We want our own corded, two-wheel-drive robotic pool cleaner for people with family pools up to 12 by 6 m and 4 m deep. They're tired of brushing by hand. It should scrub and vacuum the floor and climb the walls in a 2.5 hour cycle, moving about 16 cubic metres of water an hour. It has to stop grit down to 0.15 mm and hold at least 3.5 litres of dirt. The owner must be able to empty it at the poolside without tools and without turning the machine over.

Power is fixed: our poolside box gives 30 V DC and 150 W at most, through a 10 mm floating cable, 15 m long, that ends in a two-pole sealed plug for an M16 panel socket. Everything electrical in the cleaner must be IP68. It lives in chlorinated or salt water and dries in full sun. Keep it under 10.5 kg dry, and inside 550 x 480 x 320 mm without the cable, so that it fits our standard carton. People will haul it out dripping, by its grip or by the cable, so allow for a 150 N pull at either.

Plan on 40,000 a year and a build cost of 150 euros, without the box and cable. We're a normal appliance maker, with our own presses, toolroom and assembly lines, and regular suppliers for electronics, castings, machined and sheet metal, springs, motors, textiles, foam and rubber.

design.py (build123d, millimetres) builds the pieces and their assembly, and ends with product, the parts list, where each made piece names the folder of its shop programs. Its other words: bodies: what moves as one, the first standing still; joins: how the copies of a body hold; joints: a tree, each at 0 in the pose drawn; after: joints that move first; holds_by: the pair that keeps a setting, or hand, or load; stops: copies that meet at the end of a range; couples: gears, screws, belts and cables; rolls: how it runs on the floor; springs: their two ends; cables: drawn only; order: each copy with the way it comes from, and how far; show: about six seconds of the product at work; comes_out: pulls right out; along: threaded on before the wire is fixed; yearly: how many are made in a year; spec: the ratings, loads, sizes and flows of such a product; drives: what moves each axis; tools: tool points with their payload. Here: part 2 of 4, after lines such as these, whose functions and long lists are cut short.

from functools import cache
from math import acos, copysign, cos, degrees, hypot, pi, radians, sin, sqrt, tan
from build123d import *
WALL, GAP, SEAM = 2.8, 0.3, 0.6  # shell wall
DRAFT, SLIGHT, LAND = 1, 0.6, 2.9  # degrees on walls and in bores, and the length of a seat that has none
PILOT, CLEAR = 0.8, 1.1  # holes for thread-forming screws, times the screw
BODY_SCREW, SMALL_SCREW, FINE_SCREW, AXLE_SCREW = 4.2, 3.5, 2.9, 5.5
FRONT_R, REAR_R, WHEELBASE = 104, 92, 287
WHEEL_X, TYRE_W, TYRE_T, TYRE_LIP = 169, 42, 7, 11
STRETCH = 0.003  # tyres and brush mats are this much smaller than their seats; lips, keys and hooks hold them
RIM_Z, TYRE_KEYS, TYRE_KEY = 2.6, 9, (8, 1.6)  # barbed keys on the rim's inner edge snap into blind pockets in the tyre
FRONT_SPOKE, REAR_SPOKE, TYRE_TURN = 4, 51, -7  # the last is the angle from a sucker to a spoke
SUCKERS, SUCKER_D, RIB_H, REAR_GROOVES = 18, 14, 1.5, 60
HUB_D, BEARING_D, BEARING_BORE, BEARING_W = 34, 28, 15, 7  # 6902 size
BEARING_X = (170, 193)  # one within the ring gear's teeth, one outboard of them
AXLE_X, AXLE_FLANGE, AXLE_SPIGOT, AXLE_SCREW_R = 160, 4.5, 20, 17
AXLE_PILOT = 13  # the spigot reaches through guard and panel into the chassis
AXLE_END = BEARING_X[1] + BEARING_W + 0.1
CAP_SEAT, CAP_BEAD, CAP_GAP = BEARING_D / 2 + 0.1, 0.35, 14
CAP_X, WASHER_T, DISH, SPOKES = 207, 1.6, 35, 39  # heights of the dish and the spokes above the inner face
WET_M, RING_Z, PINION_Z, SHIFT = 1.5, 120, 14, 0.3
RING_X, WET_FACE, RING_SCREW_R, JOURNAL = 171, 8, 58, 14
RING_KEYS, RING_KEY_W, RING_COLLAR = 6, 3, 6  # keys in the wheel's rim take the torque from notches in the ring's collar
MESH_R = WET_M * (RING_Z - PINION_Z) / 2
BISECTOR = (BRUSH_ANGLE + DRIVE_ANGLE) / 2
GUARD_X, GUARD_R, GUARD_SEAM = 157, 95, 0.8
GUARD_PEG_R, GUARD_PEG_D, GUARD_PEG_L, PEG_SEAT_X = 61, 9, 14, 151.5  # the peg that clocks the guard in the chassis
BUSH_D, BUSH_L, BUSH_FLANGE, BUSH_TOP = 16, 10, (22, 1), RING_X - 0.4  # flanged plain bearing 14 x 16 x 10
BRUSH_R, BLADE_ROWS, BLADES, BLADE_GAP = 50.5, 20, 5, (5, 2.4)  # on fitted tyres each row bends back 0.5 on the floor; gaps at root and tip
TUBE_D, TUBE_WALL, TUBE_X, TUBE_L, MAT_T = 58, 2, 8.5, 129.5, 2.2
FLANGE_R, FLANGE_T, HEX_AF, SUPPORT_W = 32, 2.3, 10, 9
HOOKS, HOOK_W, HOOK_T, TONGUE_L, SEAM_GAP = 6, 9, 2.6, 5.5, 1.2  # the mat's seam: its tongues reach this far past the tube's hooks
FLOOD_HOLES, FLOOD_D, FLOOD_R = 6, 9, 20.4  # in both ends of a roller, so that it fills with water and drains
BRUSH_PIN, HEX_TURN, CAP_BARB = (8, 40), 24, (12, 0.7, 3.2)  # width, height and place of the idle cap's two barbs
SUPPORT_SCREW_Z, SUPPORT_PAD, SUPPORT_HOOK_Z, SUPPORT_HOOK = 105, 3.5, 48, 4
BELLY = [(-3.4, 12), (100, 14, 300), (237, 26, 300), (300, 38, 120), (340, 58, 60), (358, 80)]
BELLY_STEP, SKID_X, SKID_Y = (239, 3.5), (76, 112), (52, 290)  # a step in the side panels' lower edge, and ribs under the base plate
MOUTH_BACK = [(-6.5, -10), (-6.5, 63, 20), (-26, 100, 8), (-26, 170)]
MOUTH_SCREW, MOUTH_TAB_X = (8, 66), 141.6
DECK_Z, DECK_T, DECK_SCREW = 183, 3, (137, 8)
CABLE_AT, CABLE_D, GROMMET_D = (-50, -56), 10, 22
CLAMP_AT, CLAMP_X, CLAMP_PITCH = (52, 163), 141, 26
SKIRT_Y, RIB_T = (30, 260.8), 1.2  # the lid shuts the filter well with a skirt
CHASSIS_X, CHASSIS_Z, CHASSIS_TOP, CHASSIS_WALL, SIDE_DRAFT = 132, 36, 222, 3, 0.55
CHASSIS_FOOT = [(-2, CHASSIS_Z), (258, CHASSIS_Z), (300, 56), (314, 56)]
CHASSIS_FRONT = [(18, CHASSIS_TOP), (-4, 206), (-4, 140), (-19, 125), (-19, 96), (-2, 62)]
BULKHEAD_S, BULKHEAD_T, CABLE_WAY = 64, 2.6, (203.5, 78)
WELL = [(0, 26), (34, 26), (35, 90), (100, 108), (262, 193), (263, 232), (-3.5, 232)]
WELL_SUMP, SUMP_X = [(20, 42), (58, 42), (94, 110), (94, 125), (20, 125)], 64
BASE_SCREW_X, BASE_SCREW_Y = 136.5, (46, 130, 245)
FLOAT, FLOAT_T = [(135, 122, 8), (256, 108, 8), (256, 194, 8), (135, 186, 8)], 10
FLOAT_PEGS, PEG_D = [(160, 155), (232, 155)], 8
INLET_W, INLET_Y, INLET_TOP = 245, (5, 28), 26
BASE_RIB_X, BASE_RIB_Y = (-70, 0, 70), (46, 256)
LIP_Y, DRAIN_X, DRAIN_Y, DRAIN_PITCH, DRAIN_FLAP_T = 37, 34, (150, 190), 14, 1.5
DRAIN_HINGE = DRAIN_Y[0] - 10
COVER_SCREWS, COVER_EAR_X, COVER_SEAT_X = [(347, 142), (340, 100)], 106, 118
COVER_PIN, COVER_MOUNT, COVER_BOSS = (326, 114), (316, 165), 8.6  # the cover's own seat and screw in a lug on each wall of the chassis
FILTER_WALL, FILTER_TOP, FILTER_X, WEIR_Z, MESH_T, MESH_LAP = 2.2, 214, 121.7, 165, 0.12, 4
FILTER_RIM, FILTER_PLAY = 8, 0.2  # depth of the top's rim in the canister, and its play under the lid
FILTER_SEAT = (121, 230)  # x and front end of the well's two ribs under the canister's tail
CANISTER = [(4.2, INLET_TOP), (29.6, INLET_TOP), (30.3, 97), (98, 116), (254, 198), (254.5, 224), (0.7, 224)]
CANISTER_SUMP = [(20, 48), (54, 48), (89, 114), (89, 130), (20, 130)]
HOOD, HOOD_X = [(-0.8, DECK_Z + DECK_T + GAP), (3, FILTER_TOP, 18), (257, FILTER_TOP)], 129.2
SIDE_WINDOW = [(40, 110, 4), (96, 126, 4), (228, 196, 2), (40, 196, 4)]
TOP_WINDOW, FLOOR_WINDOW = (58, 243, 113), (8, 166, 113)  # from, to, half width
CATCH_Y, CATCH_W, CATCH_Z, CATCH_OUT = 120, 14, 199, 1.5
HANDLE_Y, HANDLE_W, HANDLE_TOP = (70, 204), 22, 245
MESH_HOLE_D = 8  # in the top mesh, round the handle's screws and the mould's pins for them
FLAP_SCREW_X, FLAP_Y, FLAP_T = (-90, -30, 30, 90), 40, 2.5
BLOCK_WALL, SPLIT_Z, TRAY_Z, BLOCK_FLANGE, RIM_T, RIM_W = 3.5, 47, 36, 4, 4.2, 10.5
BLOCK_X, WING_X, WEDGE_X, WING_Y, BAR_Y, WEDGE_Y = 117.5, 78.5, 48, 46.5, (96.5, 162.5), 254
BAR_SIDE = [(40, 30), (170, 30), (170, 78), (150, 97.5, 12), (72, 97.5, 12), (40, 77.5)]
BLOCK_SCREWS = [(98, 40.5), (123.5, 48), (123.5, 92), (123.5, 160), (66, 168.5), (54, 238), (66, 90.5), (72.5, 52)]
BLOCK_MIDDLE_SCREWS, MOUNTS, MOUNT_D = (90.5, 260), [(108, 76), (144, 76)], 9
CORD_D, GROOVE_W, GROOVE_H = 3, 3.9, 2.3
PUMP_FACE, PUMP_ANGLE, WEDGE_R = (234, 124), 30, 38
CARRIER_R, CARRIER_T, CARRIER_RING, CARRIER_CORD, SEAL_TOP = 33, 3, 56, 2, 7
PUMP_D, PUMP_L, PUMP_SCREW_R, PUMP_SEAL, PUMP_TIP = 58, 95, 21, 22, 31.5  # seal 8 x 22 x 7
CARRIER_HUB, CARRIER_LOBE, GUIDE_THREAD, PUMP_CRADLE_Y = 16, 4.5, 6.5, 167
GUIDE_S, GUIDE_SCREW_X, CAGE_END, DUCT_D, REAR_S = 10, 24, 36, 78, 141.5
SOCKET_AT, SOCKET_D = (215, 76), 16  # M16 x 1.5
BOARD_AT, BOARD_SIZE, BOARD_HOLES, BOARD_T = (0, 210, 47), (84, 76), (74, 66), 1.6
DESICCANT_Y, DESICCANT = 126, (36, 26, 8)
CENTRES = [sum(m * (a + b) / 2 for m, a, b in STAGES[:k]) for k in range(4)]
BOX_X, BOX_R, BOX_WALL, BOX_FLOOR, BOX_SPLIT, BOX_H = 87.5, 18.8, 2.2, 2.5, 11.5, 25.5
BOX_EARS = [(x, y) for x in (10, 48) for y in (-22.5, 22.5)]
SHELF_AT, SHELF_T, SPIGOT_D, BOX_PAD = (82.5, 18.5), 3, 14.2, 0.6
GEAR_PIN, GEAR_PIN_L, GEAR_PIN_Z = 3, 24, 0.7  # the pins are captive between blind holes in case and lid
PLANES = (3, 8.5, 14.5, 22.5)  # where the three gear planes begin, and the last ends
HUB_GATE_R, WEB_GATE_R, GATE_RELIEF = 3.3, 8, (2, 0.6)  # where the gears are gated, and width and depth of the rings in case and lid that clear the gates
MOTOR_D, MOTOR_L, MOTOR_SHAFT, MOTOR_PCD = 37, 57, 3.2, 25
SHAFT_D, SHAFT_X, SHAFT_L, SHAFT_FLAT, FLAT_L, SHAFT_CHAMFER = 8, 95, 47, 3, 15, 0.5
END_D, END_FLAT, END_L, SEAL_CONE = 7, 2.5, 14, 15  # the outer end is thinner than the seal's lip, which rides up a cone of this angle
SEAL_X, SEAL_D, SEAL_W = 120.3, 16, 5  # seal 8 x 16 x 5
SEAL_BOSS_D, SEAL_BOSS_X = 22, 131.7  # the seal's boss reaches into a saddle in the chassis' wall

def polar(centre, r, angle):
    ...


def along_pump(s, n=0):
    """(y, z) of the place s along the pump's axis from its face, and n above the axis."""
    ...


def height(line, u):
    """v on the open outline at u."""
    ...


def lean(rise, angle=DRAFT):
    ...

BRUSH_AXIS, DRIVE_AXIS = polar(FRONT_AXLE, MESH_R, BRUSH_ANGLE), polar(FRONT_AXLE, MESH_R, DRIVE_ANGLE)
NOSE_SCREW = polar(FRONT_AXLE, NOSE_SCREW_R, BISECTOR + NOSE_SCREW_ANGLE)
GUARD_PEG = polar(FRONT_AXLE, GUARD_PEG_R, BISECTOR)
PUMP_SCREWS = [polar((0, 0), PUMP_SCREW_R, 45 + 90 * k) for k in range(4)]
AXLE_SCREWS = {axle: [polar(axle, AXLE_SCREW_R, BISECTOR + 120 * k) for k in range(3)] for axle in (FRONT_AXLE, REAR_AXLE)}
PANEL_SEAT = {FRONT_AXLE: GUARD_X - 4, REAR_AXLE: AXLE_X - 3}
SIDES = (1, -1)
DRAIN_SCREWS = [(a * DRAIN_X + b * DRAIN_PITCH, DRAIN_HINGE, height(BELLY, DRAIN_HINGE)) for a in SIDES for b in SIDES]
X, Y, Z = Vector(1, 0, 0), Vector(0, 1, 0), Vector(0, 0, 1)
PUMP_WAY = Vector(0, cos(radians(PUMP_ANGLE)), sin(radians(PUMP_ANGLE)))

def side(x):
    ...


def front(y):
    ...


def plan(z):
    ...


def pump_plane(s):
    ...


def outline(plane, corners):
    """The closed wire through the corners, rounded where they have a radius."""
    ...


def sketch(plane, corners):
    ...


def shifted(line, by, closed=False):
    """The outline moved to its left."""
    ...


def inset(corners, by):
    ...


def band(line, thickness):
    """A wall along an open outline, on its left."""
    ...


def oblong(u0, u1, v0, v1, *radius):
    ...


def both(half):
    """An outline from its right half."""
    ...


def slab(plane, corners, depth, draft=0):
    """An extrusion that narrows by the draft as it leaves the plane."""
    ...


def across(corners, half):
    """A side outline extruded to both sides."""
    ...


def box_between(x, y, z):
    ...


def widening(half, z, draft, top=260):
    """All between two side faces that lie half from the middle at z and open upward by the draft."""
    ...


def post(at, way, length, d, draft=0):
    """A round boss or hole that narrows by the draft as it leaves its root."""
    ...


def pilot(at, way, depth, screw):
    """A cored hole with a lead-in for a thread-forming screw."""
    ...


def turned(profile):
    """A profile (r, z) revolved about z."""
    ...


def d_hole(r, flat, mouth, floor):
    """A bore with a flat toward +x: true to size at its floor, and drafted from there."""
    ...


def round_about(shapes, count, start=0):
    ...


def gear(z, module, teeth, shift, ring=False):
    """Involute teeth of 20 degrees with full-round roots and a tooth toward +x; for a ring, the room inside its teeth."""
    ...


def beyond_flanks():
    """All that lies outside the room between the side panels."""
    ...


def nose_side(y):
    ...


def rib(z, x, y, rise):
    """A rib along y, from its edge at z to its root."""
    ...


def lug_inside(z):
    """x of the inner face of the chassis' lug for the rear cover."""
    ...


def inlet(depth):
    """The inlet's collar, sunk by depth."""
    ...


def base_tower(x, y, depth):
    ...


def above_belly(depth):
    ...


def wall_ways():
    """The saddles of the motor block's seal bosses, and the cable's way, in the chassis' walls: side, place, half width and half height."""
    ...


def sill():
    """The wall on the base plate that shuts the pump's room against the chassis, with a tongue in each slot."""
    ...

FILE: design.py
def make_base_plate():
    with BuildPart() as base:
        add(across(band(BELLY, WALL), 160))
        add(beyond_flanks(), mode=Mode.SUBTRACT)
        skid = across(band([(SKID_Y[0], height(BELLY, SKID_Y[0]) + 1), *shifted(BELLY, -1.5)[1:3], (SKID_Y[1], height(BELLY, SKID_Y[1]) + 1)], 2.2), 160)
        add([skid & slab(plan(60), oblong(s * x - 1.6, s * x + 1.6, 0, 300), -55, DRAFT) for s in SIDES for x in SKID_X])
        # inlet collar, screw towers, sill, and ribs that the suction draws against the motor block
        towers = [(s * BASE_SCREW_X, y) for s in SIDES for y in BASE_SCREW_Y]
        ribs = [sill(), *(rib(TRAY_Z - GAP, x, BASE_RIB_Y, -26) for x in BASE_RIB_X)]
        add([piece & above_belly(WALL / 2) for piece in (inlet(0), *ribs, *(base_tower(*at, 0) for at in towers))])
        add([inlet(2.6), *(base_tower(*at, WALL) for at in towers)], mode=Mode.SUBTRACT)
        add([post((*at, 20), Z, 20, CLEAR * BODY_SCREW) for at in towers], mode=Mode.SUBTRACT)
        extrude(sketch(plan(5), oblong(-INLET_W / 2, INLET_W / 2, LIP_Y - 1.5, LIP_Y + 1.5)), 15, dir=Z, mode=Mode.SUBTRACT)
        # drain slots, and the screw bosses of their flaps
        for s in SIDES:
            add([slab(plan(10), oblong(s * DRAIN_X + x - 4, s * DRAIN_X + x + 4, *DRAIN_Y, 3), 25) for x in (-DRAIN_PITCH, 0, DRAIN_PITCH)], mode=Mode.SUBTRACT)
        add([post(Vector(at) + Z, Z, 8, 6.2, DRAFT) for at in DRAIN_SCREWS])
        add([pilot(at, Z, 10, FINE_SCREW) for at in DRAIN_SCREWS], mode=Mode.SUBTRACT)
    return base.part


DRAIN_FLAP = oblong(-24, 24, DRAIN_HINGE - DRAIN_Y[1] - 6, 7, 4)


def make_drain_flap():
    with BuildPart() as flap:
        extrude(sketch(plan(0), DRAIN_FLAP), DRAIN_FLAP_T, dir=Z)
        with Locations((-DRAIN_PITCH, 0), (DRAIN_PITCH, 0)):
            Hole(CLEAR * FINE_SCREW / 2)
    return flap.part


# Section of the inlet lip, from the base plate's underside: a barb above, a shoulder below, and the blade
LIP = both([(0.6, -10), (1.2, -2), (3.5, -1.6), (3.5, 0), (1.4, 0), (1.4, WALL + 0.1), (2.2, WALL + 0.1), (0.6, WALL + 3)])
LIP_L = INLET_W - 1


def make_inlet_lip():
    with BuildPart() as lip:
        extrude(sketch(side(-LIP_L / 2), LIP), LIP_L, dir=X)
    return lip.part


# ---------------------------------------------------------------- wheels and brush; each about z, which points outward
def star(z, r, sunk):
    """The three-spoke relief of a wheel of radius r."""
    tip, waist, spread = 0.72 * r - sunk, 0.3 * r - sunk, 21 - degrees(sunk / (0.72 * r))
    edges = []
    for k in range(3):
        at = lambda radius, angle: Vector(*polar((0, 0), radius, 120 * k + angle), z)
        neck = 0.47 * r, 29 - degrees(sunk / (0.47 * r))
        edges += [Edge.make_three_point_arc(at(tip, -spread), at(tip, 0), at(tip, spread)),
                  Edge.make_spline([at(tip, spread), at(*neck), at(waist, 60), at(neck[0], 120 - neck[1]), at(tip, 120 - spread)], parameters=[0, 1.2, 2.2, 3.2, 4.4])]
    return Wire(edges)


def wheel_face(r):
    """The outer face of a wheel, from its axis to its rim."""
    lip = r - TYRE_LIP
    return [(0, DISH), (0.25 * r, DISH, 200), (lip - 13, DISH - 1, 4), (lip - 6, TYRE_W, 4), (lip - 0.2, TYRE_W, 1.5), (lip, TYRE_W - 3)]


def wheel_room(r, depth):
    """All behind the wheel's face, sunk by depth."""
    lip, seat = r - TYRE_LIP, r - TYRE_T
    dish = turned([(0, -1), (0, DISH - depth), (0.25 * r, DISH - depth, 200), (lip - 13 + 0.45 * depth, DISH - 1 - depth, 6), (lip - 6 + 0.45 * depth, TYRE_W - depth, 1.5), (lip - depth, TYRE_W - depth),
                   (lip - depth + 0.2, TYRE_W - 3 - depth), (seat - 0.9 * depth, TYRE_W - 3 - depth), (seat - 0.9 * depth + lean(TYRE_W - 2, 0.7), -1)])
    return dish + Solid.make_loft([star(SPOKES - 7 - depth, r, 0.5 * depth - 3.5), star(SPOKES - depth, r, 0.5 * depth + 1.5)], ruled=True)


def tyre_key(r, play):
    """A key on a wheel's rim, along +x: the tyre rides up its ramp, and is locked by its square back and its sides."""
    seat, (width, high) = r - TYRE_T + lean(TYRE_W - 3.7 - RIM_Z, 0.7), TYRE_KEY
    section = [(seat - 1, RIM_Z), (seat + high + play, RIM_Z), (seat + high + play, RIM_Z + 1), (seat - 1, RIM_Z + 4.8 + play)]
    return slab(front(width / 2 + play), section, width + 2 * play)


def ring_key(z, length, outside, play):
    """A key inside the front wheel's rim, along +x, from its tip at z."""
    return slab(plan(z), oblong(FRONT_R - TYRE_T - 6, outside, -RING_KEY_W / 2 - play, RING_KEY_W / 2 + play), length, -SLIGHT)


def wheel(r, driven):
    seat, inner, outer = r - TYRE_T, *(x - WHEEL_X for x in BEARING_X)
    bore, top = BEARING_D / 2, CAP_X - WHEEL_X
    with BuildPart() as wheel:
        revolve(sketch(Plane.XZ, [*wheel_face(r), (seat - 0.7, TYRE_W - 3), (seat, TYRE_W - 3.7), (seat + lean(TYRE_W - 3.7 - RIM_Z, 0.7), RIM_Z), (0, RIM_Z)]), Axis.Z)
        add(Solid.make_loft([star(SPOKES - 7, r, -3.5), star(SPOKES, r, 1.5)], ruled=True))
        add(wheel_room(r, WALL), mode=Mode.SUBTRACT)
        add(round_about([slab(plan(SPOKES + 0.2), [(0.3 * r, -2.5, 1.5), (0.66 * r, -5, 2), (0.66 * r, 5, 2), (0.3 * r, 2.5, 1.5)], -1.2, 35)], 3), mode=Mode.SUBTRACT)
        # hub with two bearing seats, ribs, the keys of tyre and ring gear, and the ring gear's posts
        add(post((0, 0, top), -Z, top - inner + 1, HUB_D + 0.4, SLIGHT))
        ribs = round_about([slab(plan(TYRE_W), oblong(bore + 1, seat - 1.5, -1, 1), 21 - TYRE_W, 0.7)], 3, 60)
        add([*(rib & wheel_room(r, WALL / 2) for rib in ribs), *round_about([tyre_key(r, 0)], TYRE_KEYS)])
        if driven:
            foot = RING_X - WHEEL_X + WET_FACE + 3
            add(round_about([ring_key(foot + 0.2, TYRE_W - WALL - 2 - foot, seat - 1.5, 0)], RING_KEYS, 30))
            add(round_about([post((RING_SCREW_R, 0, SPOKES - 2), -Z, SPOKES - 2 - foot, 7.6, 0.6)], 3))
            add(round_about([pilot((RING_SCREW_R, 0, foot), Z, SPOKES - 3.4 - foot, SMALL_SCREW)], 3), mode=Mode.SUBTRACT)
        grip, shoulder = bore - 0.04, inner + BEARING_W
        revolve(sketch(Plane.XZ, [(0, inner - 2), (bore + 0.6, inner - 2), (bore + 0.6, inner - 1), (grip + lean(BEARING_W - LAND, SLIGHT), inner), (grip, shoulder - LAND),
                                  (grip, shoulder), (bore - 1, shoulder), (bore - 1.2, outer), (grip, outer), (grip, outer + LAND), (CAP_SEAT, top - 7),
                                  (CAP_SEAT + CAP_BEAD, top - 6), (CAP_SEAT + CAP_BEAD, top - 4.9), (CAP_SEAT, top - 4.6), (CAP_SEAT + 0.04, top - 0.6),
                                  (bore + 0.7, top), (HUB_D / 2 + 0.4, top), (HUB_D / 2 + 0.8, top + 2), (0, top + 2)]), Axis.Z, mode=Mode.SUBTRACT)
    return wheel.part


def make_front_wheel():
    return wheel(FRONT_R, True)


def make_rear_wheel():
    return wheel(REAR_R, False)


def tyre_section(r, tread):
    """A tyre is held between its outer lip and the rim's keys. Its stretch adds 0.3 to the radius that it rolls on."""
    seat = (r - TYRE_T) * (1 - STRETCH)
    return [(seat + lean(TYRE_W - 3.6, 0.7), 0.6), (seat + 1.1, 0), (tread - 1, 0, 2), (tread, TYRE_W / 2 - 6, 100), (tread, TYRE_W / 2 + 6, 100), (tread - 1, TYRE_W - 0.5, 2.5),
            (r - TYRE_LIP + 0.2, TYRE_W - 0.5), (r - TYRE_LIP + 0.2, TYRE_W - 3), (seat, TYRE_W - 3)]


def make_front_tyre():
    tread, middle, pitch = FRONT_R - RIB_H, TYRE_W / 2, 360 / SUCKERS
    with BuildPart() as tyre:
        revolve(sketch(Plane.XZ, tyre_section(FRONT_R, tread)), Axis.Z)
        rib = slab(plan(middle - 13), [(tread - 2, -2.4), (FRONT_R, -0.5), (FRONT_R, 0.5), (tread - 2, 2.4)], 26)
        spine = Solid.revolve(sketch(Plane.XZ, [(tread - 1, middle - 1.2), (FRONT_R - 0.05, middle - 0.6), (FRONT_R - 0.05, middle + 0.6), (tread - 1, middle + 1.2)]), pitch - 9, Axis.Z)
        add(round_about([rib.rotate(Axis.Z, pitch / 2 - 2.5).fuse(rib.rotate(Axis.Z, pitch / 2 + 2.5), spine.rotate(Axis.Z, 4.5))], SUCKERS))
        add(round_about([post((tread + 0.5, 0, middle), -X, 3.3, SUCKER_D + 0.4, 24)], SUCKERS), mode=Mode.SUBTRACT)
        # a groove parts the tread from the outer side wall
        revolve(sketch(Plane.XZ, [(tread + 1, TYRE_W - 6.2), (tread - 1.9, TYRE_W - 5.4), (tread - 1.9, TYRE_W - 4.2), (tread + 1, TYRE_W - 3.4)]), Axis.Z, mode=Mode.SUBTRACT)
        add(round_about([tyre_key(FRONT_R, 0.05)], TYRE_KEYS, TYRE_TURN), mode=Mode.SUBTRACT)
    return tyre.part


def make_rear_tyre():
    with BuildPart() as tyre:
        revolve(sketch(Plane.XZ, tyre_section(REAR_R, REAR_R)), Axis.Z)
        add(round_about([slab(plan(0), [(REAR_R - 1, -0.3), (REAR_R + 1, -1.6), (REAR_R + 1, 1.6), (REAR_R - 1, 0.3)], TYRE_W)], REAR_GROOVES, 3), mode=Mode.SUBTRACT)
        add(round_about([tyre_key(REAR_R, 0.05)], TYRE_KEYS), mode=Mode.SUBTRACT)
    return tyre.part


def make_hub_cap():
    r = CAP_SEAT
    with BuildPart() as cap:
        revolve(sketch(Plane.XZ, [(0, 1.8), (1.6, 1.8), (2.4, 2.9), (HUB_D / 2 - 4, 2.6, 6), (HUB_D / 2, 0.9), (HUB_D / 2, 0), (r, 0), (r, -4.7),
                                  (r + CAP_BEAD, -5), (r + CAP_BEAD, -5.5), (r - 0.3, -6.6), (r - 0.9, -6.6), (r - 1.1, 0.4), (0, 0.4)]), Axis.Z)
        # four snap fingers are left of the skirt
        add(round_about([slab(plan(0), oblong(-20, 20, -CAP_GAP / 2, CAP_GAP / 2), -7, -DRAFT)], 4)[:2], mode=Mode.SUBTRACT)
    return cap.part


def make_stub_axle():
    r, shoulder, end = BEARING_BORE / 2, BEARING_X[0] - AXLE_X, AXLE_END - AXLE_X
    spigot, hole = AXLE_SPIGOT / 2, PILOT * AXLE_SCREW / 2 + lean(AXLE_SCREW, SLIGHT)
    with BuildPart() as axle:
        revolve(sketch(Plane.XZ, [(spigot - 2.6, -AXLE_PILOT), (spigot - 0.8, -AXLE_PILOT), (spigot - lean(AXLE_PILOT - 0.8, SLIGHT), 0.8 - AXLE_PILOT), (spigot, 0), (23, 0), (23, AXLE_FLANGE),
                                  (spigot + 0.4, AXLE_FLANGE, 2), (r + 1.8, shoulder), (r, shoulder), (r, end - 0.8), (r - 0.6, end), (hole + 0.5, end), (hole, end - 0.6),
                                  (hole - lean(18, SLIGHT), end - 19), (r - 3.4, end - 21), (r - 3.1, shoulder), (spigot - 3, 0)]), Axis.Z)
        with PolarLocations(AXLE_SCREW_R, 3):
            Hole(CLEAR * BODY_SCREW / 2)
    return axle.part


def make_ring_gear():
    r, web, top = FRONT_R - TYRE_T - 2.5, WET_FACE + 0.4, WET_FACE + 3 + RING_COLLAR
    with BuildPart() as ring:
        revolve(sketch(Plane.XZ, [(0, 0), (r, 0), (r - 0.2, top - 0.8), (r - 0.9, top), (r - 2.5, top), (r - 2.6, WET_FACE + 3), (0, WET_FACE + 3)]), Axis.Z)
        add(round_about([ring_key(WET_FACE + 3, RING_COLLAR, r + 1, 0.05)], RING_KEYS, 30), mode=Mode.SUBTRACT)
        extrude(gear(0, WET_M, RING_Z, SHIFT, ring=True), web, dir=Z, mode=Mode.SUBTRACT)
        add(post((0, 0, 0), Z, 20, 2 * (MESH_R - 3)).cut(*round_about([slab(plan(-1), [(RING_SCREW_R - 7, -6, 5), (r, -16), (r, 16), (RING_SCREW_R - 7, 6, 5)], 22)], 3)), mode=Mode.SUBTRACT)
        with PolarLocations(RING_SCREW_R, 3):
            Hole(CLEAR * SMALL_SCREW / 2)
    return ring.part


def pinion_shank(length):
    """The journal of a wet pinion, whose teeth begin at z = 0: straight in its bush, and drafted beyond.
    Two narrow flats keep the mould's seam off the bush, and let sand out."""
    r, land = JOURNAL / 2 - 0.05, BUSH_L + 1
    shank = turned([(0, 0), (r, 0), (r, -land), (r - 0.2, -land - 0.5), (r - 0.2 - lean(length - land, SLIGHT), 0.6 - length), (r - 0.9, -length), (0, -length)])
    return shank & box_between((0.15 - r, r - 0.15), (-r - 1, r + 1), (-length, 0))


def make_drive_pinion():
    """The bush carries it; its bore has play on the shaft, and passes on only the torque."""
    length = RING_X - (SHAFT_X + SHAFT_L - END_L + 0.2)
    floor = SHAFT_X + SHAFT_L - RING_X
    with BuildPart() as pinion:
        extrude(gear(0, WET_M, PINION_Z, SHIFT), WET_FACE, dir=Z)
        add(pinion_shank(length))
        add([d_hole(END_D / 2 + 0.08, END_FLAT + 0.05, -length, floor + 0.2), post((0, 0, -length), Z, 0.8, END_D + 1.7, 45)], mode=Mode.SUBTRACT)
        revolve(sketch(Plane.XZ, [(0, floor + 2.6), (3.9, floor + 2.6), (4.3, 2), (6, 3), (6.1, WET_FACE), (0, WET_FACE)]), Axis.Z, mode=Mode.SUBTRACT)
    return pinion.part


def hexagon(flats):
    return [polar((0, 0), flats / sqrt(3), 60 * k) for k in range(6)]


def make_brush_pinion():
    length = RING_X - (TUBE_X + TUBE_L + FLANGE_T + GAP)
    with BuildPart() as pinion:
        extrude(gear(0, WET_M, PINION_Z, SHIFT), WET_FACE, dir=Z)
        add(pinion_shank(length))
        add(slab(plan(-length), hexagon(HEX_AF), -13, 0.6))
        revolve(sketch(Plane.XZ, [(0, -length - 10), (2.3, -length - 10), (2.5, 1 - length), (3.9, 3 - length), (4.3, 2), (6, 3), (6.1, WET_FACE), (0, WET_FACE)]), Axis.Z, mode=Mode.SUBTRACT)
    return pinion.part


HOOK_PITCH = TUBE_L / HOOKS
HOOK_Z = [(k + 0.5) * HOOK_PITCH for k in range(HOOKS)]


def flood_holes(z):
    return round_about([post((FLOOD_R, 0, z), Z, FLANGE_T, FLOOD_D)], FLOOD_HOLES)


def make_brush_tube():
    """One moulding with its driven end; the hooks for the mat stand toward +x."""
    r, top, hub = TUBE_D / 2, TUBE_L + FLANGE_T, HEX_AF / 2 + 2.8
    bore = r - TUBE_WALL
    with BuildPart() as tube:
        revolve(sketch(Plane.XZ, [(bore + 0.5, 0), (r, 0), (r, TUBE_L), (FLANGE_R, TUBE_L), (FLANGE_R - 0.1, top, 1), (0, top), (0, TUBE_L - 13), (hub, TUBE_L - 13), (hub + 0.3, TUBE_L),
                                  (bore - lean(TUBE_L, SIDE_DRAFT), TUBE_L), (bore, 0.8)]), Axis.Z)
        barb = both([(HOOK_W / 2, r - 1), (HOOK_W / 2, r + MAT_T), (HOOK_W / 2 + 1.5, r + MAT_T), (HOOK_W / 2 + 1.5, r + MAT_T + 1), (HOOK_W / 2 - 2, r + MAT_T + 6)])
        add([slab(front(HOOK_T / 2), [(u, z + v) for v, u in barb], HOOK_T) for z in HOOK_Z])
        # windows for the cap's barbs, thrust ring against the housing, the pinion's hexagon, and the flood holes
        width, _, z = CAP_BARB
        add(box_between((-width / 2 - 0.2, width / 2 + 0.2), (-r - 1, r + 1), (z - 0.1, z + 2.8)), mode=Mode.SUBTRACT)
        revolve(sketch(Plane.XZ, oblong(JOURNAL / 2 + 1.5, JOURNAL / 2 + 3.2, top, top + 1.9)), Axis.Z)
        add([slab(plan(top), hexagon(HEX_AF + 0.15), -16, 0.6).rotate(Axis.Z, HEX_TURN), post((0, 0, top), -Z, 1.4, HEX_AF + 2.6, 45), *flood_holes(TUBE_L)], mode=Mode.SUBTRACT)
    return tube.part


def make_idle_cap():
    """Snaps into the tube's open end, and is its bush on the steel pin."""
    r, hub, bore = TUBE_D / 2 - TUBE_WALL - 0.05, BRUSH_PIN[0] / 2 + 2.4, BRUSH_PIN[0] / 2 + 0.06
    width, high, z = CAP_BARB
    with BuildPart() as cap:
        revolve(sketch(Plane.XZ, [(0, FLANGE_T), (FLANGE_R - 0.1, FLANGE_T, 1), (FLANGE_R, 0), (r, 0), (r, -5), (r - 0.6, -7),
                                  (r - 1.6, -7), (r - 1.7, 0), (hub + 0.3, 0), (hub, -11), (0, -11)]), Axis.Z)
        # barbs, the bore, which is drafted from its middle, and the flood holes
        add(turned([(r - 1, -z), (r + high, -z), (r + high, -z - 0.6), (r - 1, -z - 3.4)]) & box_between((-width / 2, width / 2), (-40, 40), (-7, 0)))
        revolve(sketch(Plane.XZ, [(0, FLANGE_T), (bore + 0.7, FLANGE_T), (bore + 0.05, FLANGE_T - 0.7), (bore, -3), (bore, -3 - LAND), (bore + 0.05, -11), (0, -11)]), Axis.Z, mode=Mode.SUBTRACT)
        add(flood_holes(0), mode=Mode.SUBTRACT)
    return cap.part


def make_brush_mat():
    """An open wrap: the tongues of its two edges lie between each other, and each is buttoned over a hook of the tube."""
    r, pitch, step = TUBE_D / 2 + MAT_T, TUBE_L / BLADES, 360 / BLADE_ROWS
    with BuildPart() as mat:
        with BuildSketch():
            Circle(r)
            Circle(TUBE_D / 2 * (1 - STRETCH), mode=Mode.SUBTRACT)
        extrude(amount=TUBE_L)
        blades = []
        for row in range(1, BLADE_ROWS):
            for k in range(BLADES + row % 2):
                start = (k - row % 2 / 2) * pitch
                ends = [outline(side(x), oblong(-half, half, max(start + gap / 2, 0), min(start + pitch - gap / 2, TUBE_L))) for x, half, gap in zip((r - 1, BRUSH_R), (1, 0.5), BLADE_GAP)]
                blades.append(Solid.make_loft(ends, ruled=True).rotate(Axis.Z, (row + 0.5) * step))
        add(blades)
        # the seam runs to and fro round the tongues, in place of the first row
        edges = [-1, *(k * HOOK_PITCH for k in range(1, HOOKS)), TUBE_L + 1]
        line = [((TONGUE_L + SEAM_GAP / 2) * (-1) ** k, z) for k in range(HOOKS) for z in edges[k:k + 2]]
        cuts = [band(shifted(line, -SEAM_GAP / 2), SEAM_GAP), *(oblong(-HOOK_T / 2, HOOK_T / 2, z - HOOK_W / 2 - 0.2, z + HOOK_W / 2 + 0.2) for z in HOOK_Z)]
        add([slab(side(r - 5), cut, 6).rotate(Axis.Z, step / 2) for cut in cuts], mode=Mode.SUBTRACT)
    return mat.part


def make_brush_support():
    y, z = BRUSH_AXIS
    low, high = MOUTH_BACK[1][0], MOUTH_BACK[2][0]
    edge = [(low, z - 30), (low, 58), (high, 97.5), (high, 110), (high - 12, 110, 4), (y - 30, z + 12, 30), (y - 30, z - 30, 28)]
    with BuildPart() as support:
        for s in SIDES:
            add(slab(side(0), edge, s * SUPPORT_W / 2, 2))
            add(slab(side(s * SUPPORT_W / 2), inset(edge, WALL), -s * (SUPPORT_W - WALL) / 2, 2), mode=Mode.SUBTRACT)
            add(post((0, y, z), X * s, TUBE_X - FLANGE_T - GAP, BRUSH_PIN[0] + 6, DRAFT))
            add(on_side(s, 0, BRUSH_AXIS) * socket_for(BRUSH_PIN[0] - 0.07, TUBE_X - FLANGE_T - GAP), mode=Mode.SUBTRACT)
        # it hooks into the brush housing below, and is screwed from the front above
        back, neck = low + WALL + 0.2, SUPPORT_HOOK_Z - 0.1
        hook = [(low - 1, neck - 5), (back + 2.6, neck - 5), (back + 2.6, neck + SUPPORT_HOOK), (back + 0.5, neck + SUPPORT_HOOK), (back, neck), (low - 1, neck)]
        add([*(slab(side(0), hook, s * 2.5) for s in SIDES), post((0, high, SUPPORT_SCREW_Z), -Y, 13, 11.6)])
        add([post((0, high, SUPPORT_SCREW_Z), -Y, SUPPORT_PAD, CLEAR * SMALL_SCREW), post((0, high - SUPPORT_PAD, SUPPORT_SCREW_Z), -Y, 30, 7.2, -SLIGHT)], mode=Mode.SUBTRACT)
    return support.part


# ---------------------------------------------------------------- chassis
# The bulkhead stands square to the pump's axis, from the rear of the foot up to the well
BULKHEAD = [CHASSIS_FOOT[-1], along_pump(BULKHEAD_S, -47), along_pump(BULKHEAD_S, 54.5), (SKIRT_Y[1] + 1.1, CHASSIS_TOP)]
CHASSIS_SIDE = [*CHASSIS_FOOT, *BULKHEAD[1:], *CHASSIS_FRONT]


def under_well():
    """The pump's room between the chassis' side walls and its bulkhead, which opens downward."""
    back = shifted([(BULKHEAD[0][0] + 0.5, 26), *BULKHEAD[1:3]], BULKHEAD_T)
    return widening(CHASSIS_X - 2.3, CHASSIS_Z, -SIDE_DRAFT) & across([(-60, 0), (back[0][0], 0), *back, (back[-1][0], 250), (-60, 250)], 140)


def over_deck():
    """The room for the filter's hood in front of the well."""
    return box_between((-140, 140), (-10, 10), (DECK_Z, 250)) & widening(CHASSIS_X - 3.9, CHASSIS_Z, SIDE_DRAFT)


def well(depth):
    """The filter well with its sump, sunk by depth."""
    wide = across(inset(WELL, depth), 140) & widening(CHASSIS_X - 3.9, CHASSIS_Z, SIDE_DRAFT) if depth else across(WELL, CHASSIS_X - 1)
    return wide + (across(inset(WELL_SUMP, depth), 100) & widening(SUMP_X - depth, WELL_SUMP[0][1], DRAFT))


def chassis_inside(z):
    return CHASSIS_X - 2.3 - lean(z - CHASSIS_Z, SIDE_DRAFT)


def socket_for(d, depth):
    """The room for a drafted spigot that is d across at the mouth, with its lead-in; from the floor along z."""
    r = d / 2 + 0.04
    return turned([(0, 0), (r - lean(depth, SLIGHT), 0), (r - lean(0.8, SLIGHT), depth - 0.8), (r + 0.6, depth), (0, depth)])


COVER_LUG = [(BULKHEAD[1][0] - 1, 102), (329, 102, 3), (336, 110), (336, 130), (323, 173, 5), along_pump(BULKHEAD_S - 1, 20), along_pump(BULKHEAD_S - 1, -47)]


def cover_fork():
    """The slot for the rear cover's pin, which opens along +x."""
    r = COVER_BOSS / 2 - lean(CHASSIS_X - 3 - COVER_EAR_X, SLIGHT) + 0.04
    return slab(plan(0), [(-r, -r, r - 0.01), (4, -r), (20, -r - 3), (20, r + 3), (4, r), (-r, r, r - 0.01)], 8)

def make_chassis():
    with BuildPart() as chassis:
        add(across(CHASSIS_SIDE, CHASSIS_X))
        add(under_well() - well(0), mode=Mode.SUBTRACT)
        add([well(CHASSIS_WALL), over_deck()], mode=Mode.SUBTRACT)
        r, face = DUCT_D / 2 + 3.1, pump_plane(BULKHEAD_S + 1)
        add([post(face.origin, -PUMP_WAY, 5, 2 * r), slab(face, oblong(-r - 0.1, r + 0.1, -5, 5), -5)], mode=Mode.SUBTRACT)
        # the filtered water passes the well's floor on its way to the pump
        add([slab(plan(100), oblong(x - 32, x + 32, 128, 248, 10), 110) for x in (-78, 0, 78)], mode=Mode.SUBTRACT)
        # two ribs carry the filter's tail, so that its foot lies flat on the inlet's collar
        x, y = FILTER_SEAT
        knee, tail = CANISTER[3:5]
        under_filter = across([knee, WELL[3], WELL[4], (WELL[4][0], tail[1]), tail], 140) & well(CHASSIS_WALL / 2)
        add([slab(plan(tail[1]), oblong(s * x - 0.9, s * x + 0.9, y, WELL[4][0]), -30, -SIDE_DRAFT) & under_filter for s in SIDES])
        # bosses on the outside of both walls, and the ways for shafts, screws and cable
        for s in SIDES:
            out, root = X * s, CHASSIS_X - 0.5
            seats = [(at, PANEL_SEAT[axle]) for axle, screws in AXLE_SCREWS.items() for at in screws]
            seats += [(MOUTH_SCREW, MOUTH_TAB_X + 0.05), (NOSE_SCREW, nose_side(NOSE_SCREW[0] - 4) - WALL)]
            for axle, x in PANEL_SEAT.items():
                add(post((s * root, *axle), out, x - root - 2, 2 * AXLE_SCREW_R + 2.4, 0.7) - post((s * root, *axle), out, 30, 2 * AXLE_SCREW_R - 2.4, -0.7))
            add([post((s * root, *at), out, x - root, 8.8, 0.7) for at, x in seats])
            add([pilot((s * x, *at), -out, x - CHASSIS_X + 1.2, BODY_SCREW) for at, x in seats], mode=Mode.SUBTRACT)
            # three ribs centre each axle's spigot, and a socket takes the guard's peg
            for axle, x in PANEL_SEAT.items():
                ribs = round_about([slab(plan(0), oblong(AXLE_SPIGOT / 2 - 1.5, AXLE_SCREW_R, -1.1, 1.1), x - root - 2, SLIGHT)], 3, 60)
                room = socket_for(AXLE_SPIGOT - 2 * lean(AXLE_X - x + 2, SLIGHT), x - root - 2)
                add([on_side(s, root, axle, BISECTOR) * (rib - room) for rib in ribs])
            add(post((s * root, *GUARD_PEG), out, PEG_SEAT_X - root, GUARD_PEG_D + 4.8, 0.7))
            add(on_side(s, CHASSIS_X, GUARD_PEG) * socket_for(GUARD_PEG_D - 2 * lean(GUARD_X - PEG_SEAT_X, SLIGHT), PEG_SEAT_X - CHASSIS_X), mode=Mode.SUBTRACT)
            # the rib on which the motor block's rear boss stops, and the rear cover's lug with its fork
            y, z = MOUNTS[1][0], MOUNTS[1][1] + MOUNT_D / 2 - lean(chassis_inside(MOUNTS[1][1]) - BLOCK_X - 4, DRAFT)
            add(slab(plan(z), oblong(*sorted((s * (CHASSIS_X - 7), s * (CHASSIS_X - 1.5))), y - 0.9, y + 0.9), height(WELL[3:5], y) + 1.5 - z, -SIDE_DRAFT))
            add(slab(side(s * 126), COVER_LUG, s * (CHASSIS_X - 126)) - widening(lug_inside(0), 0, SIDE_DRAFT))
            add([on_side(s, 126, COVER_PIN, PUMP_ANGLE) * cover_fork(), post((s * 126, *COVER_MOUNT), out, 8, CLEAR * BODY_SCREW)], mode=Mode.SUBTRACT)
            add([post((s * root, *at), out, FLOAT_T + 2, PEG_D + 0.3, 0.7) - post((s * CHASSIS_X, *at), out, 15, PEG_D - 4, -0.7) for at in FLOAT_PEGS])
            add([slab(side(s * root), oblong(y - 3.8, y + 3.8, CHASSIS_Z, CHASSIS_Z + 13.6), s * 8.8) for y in BASE_SCREW_Y])
            add([pilot((s * BASE_SCREW_X, y, CHASSIS_Z), Z, 12, BODY_SCREW) for y in BASE_SCREW_Y], mode=Mode.SUBTRACT)
            add(slab(side(s * root), oblong(DECK_SCREW[1] - 3.3, DECK_SCREW[1] + 3.3, DECK_Z - 12.6, DECK_Z), s * 8.8))
            add(pilot((s * DECK_SCREW[0], DECK_SCREW[1], DECK_Z), -Z, 11, SMALL_SCREW), mode=Mode.SUBTRACT)
            add([post((s * 126, *at), out, 8, CLEAR * BODY_SCREW) for at in MOUNTS], mode=Mode.SUBTRACT)
        for s, (y, z), w, h in wall_ways():
            add(slab(side(s * 126), [(y - w - lean(z - 20), 20), (y + w + lean(z - 20), 20), (y + w, z + h, h - 0.1), (y - w, z + h, h - 0.1)], s * 8), mode=Mode.SUBTRACT)
        clamp = [(CLAMP_AT[0], CLAMP_AT[1] + way * CLAMP_PITCH / 2) for way in SIDES]
        add([post((0.5 - CHASSIS_X, *at), -X, CLAMP_X - CHASSIS_X + 0.5, 7.6, 0.7) for at in clamp])
        add([pilot((-CLAMP_X, *at), X, CLAMP_X - CHASSIS_X + 1.6, SMALL_SCREW) for at in clamp], mode=Mode.SUBTRACT)
        add(slab(side(0.5 - CHASSIS_X), oblong(CLAMP_AT[0] - 1.2, CLAMP_AT[0] + 1.2, CLAMP_AT[1] - 8, CLAMP_AT[1] + 8), -4))
    return chassis.part


def make_cable_clamp():
    r, sunk = CABLE_D / 2 - 0.3, -1.7
    with BuildPart() as clamp:
        extrude(sketch(plan(0), oblong(-CLAMP_PITCH / 2 - 5, CLAMP_PITCH / 2 + 5, -6, 6, 3)), 3, dir=Z)
        add(post((0, -6, sunk), Y, 12, 2 * r + 6) & slab(plan(0), oblong(-10, 10, -6, 6), 10))
        add(post((0, -6, sunk), Y, 12, 2 * r), mode=Mode.SUBTRACT)
        with Locations((-CLAMP_PITCH / 2, 0), (CLAMP_PITCH / 2, 0)):
            Hole(CLEAR * SMALL_SCREW / 2)
    return clamp.part


def make_float():
    with BuildPart() as block:
        extrude(sketch(plan(0), FLOAT), FLOAT_T, dir=Z)
        with Locations(*FLOAT_PEGS):
            Hole(PEG_D / 2 - 0.3)
    return block.part


# ---------------------------------------------------------------- filter
FILTER_SIDE = FILTER_X + lean(FILTER_TOP - INLET_TOP)


def canister(depth):
    wide = across(inset(CANISTER, depth), 140) & widening(FILTER_X - depth, INLET_TOP, DRAFT)
    return wide + (across(inset(CANISTER_SUMP, depth), 100) & widening(SUMP_X - 7 - depth, CANISTER_SUMP[0][1], DRAFT))


def canister_room():
    """The duct and the chamber, with the weir between them."""
    duct_front, duct_back, _, knee, tip, back_top, front_top = inset(CANISTER, FILTER_WALL)
    foot, weir = (duct_back[0] + 4.1, CANISTER_SUMP[0][1]), (duct_back[0] + 3, WEIR_Z)
    floor = shifted(CANISTER[2:4], FILTER_WALL)
    corner = height([foot[::-1], weir[::-1]], floor[0][1]), floor[0][1] + 0.1
    wide = [(duct_front[0], 20), (duct_back[0] - 0.1, 20), (duct_back[0] + 1.4, WEIR_Z), weir, corner, knee, tip, back_top, front_top]
    sump = inset(CANISTER_SUMP, FILTER_WALL)
    sump = [*((height([foot[::-1], weir[::-1]], z), z) for z in (sump[4][1], sump[0][1])), *sump[1:4]]
    return (across(wide, 140) & widening(FILTER_X - FILTER_WALL, INLET_TOP, DRAFT)) + (across(sump, 100) & widening(SUMP_X - 7 - FILTER_WALL, CANISTER_SUMP[0][1], DRAFT))


def under_hood():
    return across([(-5, 0), (270, 0), (270, FILTER_TOP), *HOOD[-2::-1], (-5, HOOD[0][1])], 140)


def side_mesh_plane(s):
    """The inside of the canister's side wall; u is y, v runs up the wall, and the normal points to +x."""
    return Plane((s * (FILTER_X - FILTER_WALL - lean(INLET_TOP)), 0, 0), x_dir=Y, z_dir=Vector(1, 0, -s * lean(1))).offset((s - 1) / 2 * MESH_T)


def floor_mesh_plane():
    a, b = shifted(CANISTER[3:5], FILTER_WALL)
    return Plane((0, *a), x_dir=X, z_dir=X.cross(Vector(0, b[0] - a[0], b[1] - a[1]))).offset(-MESH_T)


def panel_of(window):
    return oblong(-window[2] - MESH_LAP, window[2] + MESH_LAP, window[0] - MESH_LAP, window[1] + MESH_LAP, 3)


SIDE_MESH = inset(SIDE_WINDOW, -MESH_LAP)
TOP_MESH_HOLES = [(0, y, MESH_HOLE_D) for y in HANDLE_Y]


def mesh(corners, holes=()):
    with BuildPart() as cloth:
        extrude(sketch(plan(0), corners), MESH_T, dir=Z)
        for x, y, d in holes:
            with Locations((x, y)):
                Hole(d / 2)
    return cloth.part


def make_side_mesh():
    return mesh(SIDE_MESH)


def make_floor_mesh():
    return mesh(panel_of(FLOOR_WINDOW))


def make_top_mesh():
    return mesh(panel_of(TOP_WINDOW), TOP_MESH_HOLES)


def make_canister():
    floor = floor_mesh_plane()
    start, end = (floor.from_local_coords((0, v)).Y for v in FLOOR_WINDOW[:2])
    with BuildPart() as tub:
        add(canister(0) & under_hood())
        add(canister_room(), mode=Mode.SUBTRACT)
        for s in SIDES:
            ribs = [across(oblong(20, 240, 148, 153), 140), across(oblong(CATCH_Y - 2.5, CATCH_Y + 2.5, 150, 220), 140)]
            add(slab(side(s * 115), SIDE_WINDOW, s * 15).cut(*ribs), mode=Mode.SUBTRACT)
            add(slab(side_mesh_plane(s), SIDE_MESH, MESH_T), mode=Mode.SUBTRACT)
            catch = [(FILTER_SIDE - 1, CATCH_Z), (FILTER_SIDE + CATCH_OUT, CATCH_Z), (FILTER_SIDE + CATCH_OUT, CATCH_Z + 1), (FILTER_SIDE - 1, CATCH_Z + 7)]
            add(slab(front(CATCH_Y + CATCH_W / 2), [(s * x, z) for x, z in catch], CATCH_W))
        pane = (2 * FLOOR_WINDOW[2] + 5) / 3
        add([slab(plan(100), oblong(x - pane / 2 + 2.5, x + pane / 2 - 2.5, start, end, 4), 110) for x in (-pane, 0, pane)], mode=Mode.SUBTRACT)
        add(slab(floor, panel_of(FLOOR_WINDOW), MESH_T), mode=Mode.SUBTRACT)
    return tub.part


def make_filter_support():
    inside, tab = FILTER_SIDE - FILTER_WALL - 0.3, FILTER_SIDE + 0.2
    start, end, half = TOP_WINDOW
    with BuildPart() as support:
        add(across(band(HOOD, FILTER_WALL), HOOD_X))
        add([slab(plan(FILTER_TOP), oblong(*x, *y, 5), FILTER_WALL) for x in ((-half, -15), (15, half)) for y in ((start, CATCH_Y - 5), (CATCH_Y + 5, end))], mode=Mode.SUBTRACT)
        # behind the lid's skirt the top is narrower, and lets the water from its mesh down past the canister
        ways = ((SKIRT_Y[0] + 4, CATCH_Y - CATCH_W / 2 - 6), (CATCH_Y + CATCH_W / 2 + 6, 260))
        add([box_between((s * (FILTER_SIDE + GAP), s * 135), y, (FILTER_TOP, HANDLE_Z)) for s in SIDES for y in ways], mode=Mode.SUBTRACT)
        # skirt, snap tabs, the ribs from them to the handle, and screw bosses
        rim = oblong(-inside, inside, 50, CANISTER[-2][0] - FILTER_WALL - 0.6, 3)
        add(slab(plan(FILTER_TOP), rim, -FILTER_RIM, DRAFT).cut(slab(plan(FILTER_TOP), inset(rim, 1.9), -FILTER_RIM, -DRAFT), across(oblong(40, 54, 200, 220), 140)))
        for s in SIDES:
            section = [(tab, FILTER_TOP), (tab + 2, FILTER_TOP), (tab + 1.8, CATCH_Z - 6), (tab + 1, CATCH_Z - 6), (tab + 0.2, CATCH_Z - 3.5)]
            add(slab(front(CATCH_Y + CATCH_W / 2 + 6), [(s * x, z) for x, z in section], CATCH_W + 12))
            add(box_between((s * tab, s * 130), (CATCH_Y - CATCH_W / 2 - 0.5, CATCH_Y + CATCH_W / 2 + 0.5), (CATCH_Z - 0.2, CATCH_Z + 5)), mode=Mode.SUBTRACT)
        beam = both([(inside - 1, FILTER_TOP), (inside - 1, FILTER_TOP - 6), (25, FILTER_TOP - 23)])
        add(slab(front(CATCH_Y + 2), beam, 4) & slab(plan(FILTER_TOP), oblong(-130, 130, CATCH_Y - 1.2, CATCH_Y + 1.2), -24, SLIGHT))
        spine = [(HANDLE_Y[0], FILTER_TOP), (HANDLE_Y[0], FILTER_TOP - 15), (HANDLE_Y[1], FILTER_TOP - 15), (rim[2][1] - 1, FILTER_TOP - FILTER_RIM + 1), (rim[2][1] - 1, FILTER_TOP)]
        add(across(spine, 2) & slab(plan(FILTER_TOP), oblong(-1.1, 1.1, 0, 300), -15, SLIGHT))
        add([post((0, y, FILTER_TOP), -Z, 15.5, 7.4, DRAFT) for y in HANDLE_Y])
        add([pilot((0, y, FILTER_TOP + FILTER_WALL), -Z, 12, SMALL_SCREW) for y in HANDLE_Y], mode=Mode.SUBTRACT)
        add([post((x, FLAP_Y, HANDLE_Z), Z, 7, 6.4, DRAFT) for x in FLAP_SCREW_X])
        add([pilot((x, FLAP_Y, FILTER_TOP), Z, 7.8, FINE_SCREW) for x in FLAP_SCREW_X], mode=Mode.SUBTRACT)
        add(top_mesh_room(), mode=Mode.SUBTRACT)
    return support.part


def top_mesh_room():
    """The top mesh lies flush with the support's upper face."""
    floor = FILTER_TOP + FILTER_WALL - MESH_T
    return slab(plan(floor), panel_of(TOP_WINDOW), MESH_T).cut(*(post((x, y, floor), Z, MESH_T, d) for x, y, d in TOP_MESH_HOLES))


HANDLE_Z = FILTER_TOP + FILTER_WALL
HANDLE = [(HANDLE_Y[0] - 8, HANDLE_Z), (HANDLE_Y[0] + 9, HANDLE_Z, 5), (HANDLE_Y[0] + 22, HANDLE_TOP, 12),
          (HANDLE_Y[1] - 22, HANDLE_TOP, 12), (HANDLE_Y[1] - 9, HANDLE_Z, 5), (HANDLE_Y[1] + 8, HANDLE_Z)]


def make_filter_handle():
    grip = [(HANDLE_Y[0] + 17, HANDLE_TOP - 9), (HANDLE_Y[1] - 17, HANDLE_TOP - 9), (HANDLE_Y[1] - 24, HANDLE_TOP + 1), (HANDLE_Y[0] + 24, HANDLE_TOP + 1)]
    with BuildPart() as handle:
        add([across(band(HANDLE, 3), HANDLE_W), across(grip, HANDLE_W) - widening(HANDLE_W / 2 - 2.9, HANDLE_TOP, -DRAFT)])
        add(widening(HANDLE_W / 2, HANDLE_Z, -DRAFT), mode=Mode.INTERSECT)
        add([post((0, y, HANDLE_Z), Z, 3, CLEAR * SMALL_SCREW) for y in HANDLE_Y], mode=Mode.SUBTRACT)
    return handle.part


def make_check_flap():
    """Hangs behind the weir and keeps the dirt from falling back down the duct."""
    y = CANISTER[1][0] - FILTER_WALL + 3.1
    with BuildPart() as flap:
        add(across([(y, WEIR_Z - 5), (y + 1.2, WEIR_Z - 5), (y + 1.8, FILTER_TOP - FLAP_T, 1), (FLAP_Y + 6, FILTER_TOP - FLAP_T), (FLAP_Y + 6, FILTER_TOP), (y, FILTER_TOP)], FILTER_X - 0.6))
        add([post((x, FLAP_Y, FILTER_TOP), -Z, FLAP_T, CLEAR * FINE_SCREW) for x in FLAP_SCREW_X], mode=Mode.SUBTRACT)
    return flap.part


# ---------------------------------------------------------------- motor block
BAR_PLAN = both([(WING_X, BAR_Y[0], 2), (WING_X, WING_Y, 5), (BLOCK_X, WING_Y, 5), (BLOCK_X, BAR_Y[1], 5)])
BLOCK_PLAN = both([(WING_X, BAR_Y[0], 2), (WING_X, WING_Y, 5), (BLOCK_X, WING_Y, 5), (BLOCK_X, BAR_Y[1], 5), (WEDGE_X, BAR_Y[1], 2), (WEDGE_X, WEDGE_Y, 5)])
CORD_PLAN = [(x, y, max(r, 3)) for x, y, r in BLOCK_PLAN]
BLOCK_RIM = [(x, y, min(r, 6)) for x, y, r in inset(BLOCK_PLAN, -RIM_W)]
RIM_SCREWS = [*((s * x, y) for s in SIDES for x, y in BLOCK_SCREWS), *((0, y) for y in BLOCK_MIDDLE_SCREWS)]
WINDOW_HALF = PUMP_SCREWS[0][0] + CARRIER_LOBE + 0.05
PUMP_WINDOW = oblong(-WINDOW_HALF, WINDOW_HALF, -WINDOW_HALF, WINDOW_HALF, CARRIER_LOBE + 0.05)
SHELF = (BOX_X + SHELF_AT[1], DRIVE_AXIS[0] + SHELF_AT[0])
BOARD_SCREWS = [(BOARD_AT[0] + a * BOARD_HOLES[0] / 2, BOARD_AT[1] + b * BOARD_HOLES[1] / 2) for a in SIDES for b in SIDES]


def block(depth):
    """The traction bar with its two gearbox wings, and the pump's wedge, sunk by depth."""
    foot, top = SPLIT_Z - (depth > 0), WEDGE_R - depth
    bar = slab(plan(foot), inset(BAR_PLAN, depth), 55, DRAFT) & across(inset(BAR_SIDE, depth), 130)
    wedge = slab(plan(foot), inset(oblong(-WEDGE_X, WEDGE_X, BAR_Y[0] + 8, WEDGE_Y, 5), depth), 120, DRAFT)
    return bar + (wedge & slab(pump_plane(-depth), both([(60, -200), (60 - depth / 2, 5), (34 - depth / 2, top, 20)]), -200))


def make_upper_housing():
    top = SPLIT_Z + BLOCK_FLANGE
    with BuildPart() as housing:
        add(block(0))
        extrude(sketch(plan(SPLIT_Z), BLOCK_RIM), BLOCK_FLANGE, dir=Z)
        add(block(BLOCK_WALL), mode=Mode.SUBTRACT)
        add([post((*at, top), Z, 11, 7.4, DRAFT) for at in RIM_SCREWS])
        add([pilot((*at, SPLIT_Z), Z, 13, SMALL_SCREW) for at in RIM_SCREWS], mode=Mode.SUBTRACT)
        # seats of the output seals, mounting bosses, and the gearboxes' posts
        for s in SIDES:
            out, root = X * s, BLOCK_X - 1.5
            ring, seal, mouth, end = SPIGOT_D / 2 + 0.05, SEAL_D / 2 - 0.12, SEAL_X + SEAL_W + 0.2, SEAL_BOSS_X
            add(post((s * root, *DRIVE_AXIS), out, end - root, SEAL_BOSS_D, SLIGHT))
            add(on_side(s, 0, DRIVE_AXIS) * turned([(0, 110), (ring, 110), (ring, SEAL_X - 0.8), (ring + 0.35, SEAL_X), (seal, SEAL_X), (seal, mouth), (seal + 0.35, mouth + 1.2),
                                                    (seal + 0.45, end), (0, end)]), mode=Mode.SUBTRACT)
            add([post((s * root, *at), out, chassis_inside(at[1]) - root, MOUNT_D, DRAFT) for at in MOUNTS])
            add([pilot((s * chassis_inside(at[1]), *at), -out, 12.5, BODY_SCREW) for at in MOUNTS], mode=Mode.SUBTRACT)
            seat = (s * SHELF[0], SHELF[1], DRIVE_AXIS[1] + SHELF_T / 2)
            add(post(seat, Z, 30, 7, -0.6) & block(BLOCK_WALL / 2))
            add(pilot(seat, Z, 22, SMALL_SCREW), mode=Mode.SUBTRACT)
        # the seal carrier's window, and the socket's hole
        extrude(sketch(pump_plane(0), PUMP_WINDOW), BLOCK_WALL, dir=-PUMP_WAY, mode=Mode.SUBTRACT)
        add(post((-40, *SOCKET_AT), -X, 10, SOCKET_D + 0.5), mode=Mode.SUBTRACT)
    return housing.part


def make_seal_carrier():
    """About z from the pump's face. Its hub fills the housing's wall and is screwed down on the motor, metal on metal:
    that fixes the squeeze of the O-ring, and leads the motor's heat into the water."""
    r, foot, seat, groove = PUMP_SEAL / 2, -BLOCK_WALL, 3 - BLOCK_WALL, (CARRIER_RING + CARRIER_CORD) / 2
    with BuildPart() as carrier:
        revolve(sketch(Plane.XZ, [(r + 0.3, foot), (CARRIER_HUB + 0.9, foot), (CARRIER_HUB + 1, 0), (groove - 1.35, 0), (groove - 1.35, 1.5), (groove + 1.35, 1.5), (groove + 1.35, 0),
                                  (CARRIER_R, 0), (CARRIER_R, CARRIER_T, 1), (r + 2.1, CARRIER_T), (r + 2, SEAL_TOP), (r + 0.4, SEAL_TOP), (r - 0.1, SEAL_TOP - 0.5),
                                  (r - 0.1 - lean(SEAL_TOP - 0.5 - seat, SLIGHT), seat), (r, seat), (r, foot + 0.3)]), Axis.Z)
        add(round_about([slab(plan(0), [(CARRIER_HUB - 2, -CARRIER_LOBE), *((PUMP_SCREW_R + CARRIER_LOBE, way * CARRIER_LOBE, CARRIER_LOBE - 0.01) for way in (-1, 1)),
                                        (CARRIER_HUB - 2, CARRIER_LOBE)], foot, DRAFT)], 4, 45))
        for at in PUMP_SCREWS:
            add([post((*at, foot), Z, CARRIER_T - foot, 4.4, SLIGHT), post((*at, CARRIER_T), -Z, 0.8, 6.5)], mode=Mode.SUBTRACT)
        add([post((s * GUIDE_SCREW_X, 0, CARRIER_T), Z, GUIDE_S - CARRIER_T, 6, DRAFT) for s in SIDES])
        for depth, d in ((GUIDE_THREAD, 3), (GUIDE_THREAD + 1, 2.5)):  # M3, and its tapping drill
            add([post((s * GUIDE_SCREW_X, 0, GUIDE_S), -Z, depth, d) for s in SIDES], mode=Mode.SUBTRACT)
    return carrier.part


def make_lower_housing():
    rim, floor = SPLIT_Z - RIM_T, TRAY_Z + BLOCK_WALL
    with BuildPart() as tray:
        extrude(sketch(plan(rim), BLOCK_RIM), RIM_T, dir=Z)
        add(slab(plan(rim), BLOCK_PLAN, TRAY_Z - rim, 2))
        add(slab(plan(SPLIT_Z), inset(BLOCK_PLAN, BLOCK_WALL), floor - SPLIT_Z, DRAFT), mode=Mode.SUBTRACT)
        add(slab(plan(SPLIT_Z), inset(CORD_PLAN, -GROOVE_W / 2), -GROOVE_H) - slab(plan(SPLIT_Z), inset(CORD_PLAN, GROOVE_W / 2), -GROOVE_H), mode=Mode.SUBTRACT)
        add([post((*at, rim), Z, RIM_T, CLEAR * SMALL_SCREW) for at in RIM_SCREWS], mode=Mode.SUBTRACT)
        # board posts, motor cradles, the ribs that back the gearboxes, and the desiccant's ribs
        add(slab(plan(floor), oblong(-20, 20, PUMP_CRADLE_Y - 1.2, PUMP_CRADLE_Y + 1.2), 21, DRAFT) - post(pump_plane(0).origin, -PUMP_WAY, 120, PUMP_D))
        wall, pad, z = WING_X + BLOCK_WALL, BOX_X - BOX_PAD, DRIVE_AXIS[1]
        back = [(wall - 0.5, floor), (wall - 0.5, SPLIT_Z), (wall + 0.15, SPLIT_Z), (wall + 0.15 + lean(z + 7 - SPLIT_Z), z + 7), (pad - 1.2, z + 7),
                (pad - lean(9, SIDE_DRAFT), z + 3), (pad + lean(z - 6 - floor, SIDE_DRAFT), floor)]
        for s, v in ((s, DRIVE_AXIS[0] + way * 3.5) for s in SIDES for way in SIDES):
            add(slab(front(v + 2), [(s * x, z) for x, z in back], 4) & slab(plan(floor), oblong(-100, 100, v - 1.4, v + 1.4), 40, SIDE_DRAFT))
        add([post((*at, floor), Z, BOARD_AT[2] - floor, 6.4, DRAFT) for at in BOARD_SCREWS])
        add([pilot((*at, BOARD_AT[2]), -Z, 8.6, FINE_SCREW) for at in BOARD_SCREWS], mode=Mode.SUBTRACT)
        y = DRIVE_AXIS[0] + CENTRES[3]
        for s in SIDES:
            add(slab(plan(floor), oblong(s * 45 - 1.2, s * 45 + 1.2, y - 14, y + 14), 13, DRAFT) - post((-60, y, DRIVE_AXIS[1]), X, 120, MOTOR_D))
            x = s * (DESICCANT[0] / 2 + 0.5)
            add(slab(plan(floor), oblong(x - 1, x + 1, DESICCANT_Y - 10, DESICCANT_Y + 10), 7, DRAFT))
    return tray.part


def make_gasket():
    """A round cord on the floor of its groove, drawn before it is squeezed."""
    path = outline(plan(SPLIT_Z - GROOVE_H + CORD_D / 2), CORD_PLAN)
    with BuildPart() as gasket:
        add(Solid.sweep(Face(Wire.make_circle(CORD_D / 2, Plane(path @ 0, z_dir=path % 0))), path))
    return gasket.part


def box_outline(depth):
    r = BOX_R - depth
    return oblong(-r, CENTRES[3] + r, -r, r, r - 0.01)


def box_ears(z, height):
    return [slab(plan(z), [(x - 3.4, y * 0.78), (x + 3.4, y * 0.78), (x + 3.3, y * 1.147, 3.1), (x - 3.3, y * 1.147, 3.1)], height, 0.6 * (abs(height) > 3)) for x, y in BOX_EARS]


def gate_relief(at, way, r):
    """A ring groove in a thrust face, in which the gate of a gear runs free."""
    width, depth = GATE_RELIEF
    return post(at, way, depth, 2 * r + width) - post(at, way, depth, 2 * r - width)


def make_gearbox_case():
    hub = SHAFT_D + 3
    with BuildPart() as case:
        add(slab(plan(BOX_SPLIT), box_outline(0), -BOX_SPLIT, DRAFT))
        add([*box_ears(BOX_SPLIT, -3), post((0, 0, 0), -Z, BOX_PAD, SPIGOT_D)])
        add(slab(plan(BOX_SPLIT), box_outline(BOX_WALL), BOX_FLOOR - BOX_SPLIT, DRAFT), mode=Mode.SUBTRACT)
        add([post((0, 0, BOX_FLOOR), Z, PLANES[1] - BOX_FLOOR - 0.5, hub + 4, DRAFT), post((CENTRES[1], 0, BOX_FLOOR), Z, PLANES[1] - BOX_FLOOR - 0.2, 7, DRAFT),
             post((CENTRES[2], 0, BOX_FLOOR), Z, PLANES[0] - BOX_FLOOR - 0.2, 7)])
        add([post((0, 0, BOX_FLOOR), Z, 10, hub + 0.4), *(post((x, 0, GEAR_PIN_Z), Z, 10, GEAR_PIN + 0.05) for x in CENTRES[1:3])], mode=Mode.SUBTRACT)
        add([gate_relief((x, 0, z - 0.2), -Z, HUB_GATE_R) for x, z in ((CENTRES[1], PLANES[1]), (CENTRES[2], PLANES[0]))], mode=Mode.SUBTRACT)
        with Locations((CENTRES[3], 0)):
            Hole(6.55)
            with Locations((0, -MOTOR_PCD / 2), (0, MOTOR_PCD / 2)):
                Hole(1.65)
        with Locations(*BOX_EARS):
            Hole(CLEAR * FINE_SCREW / 2)
    return case.part
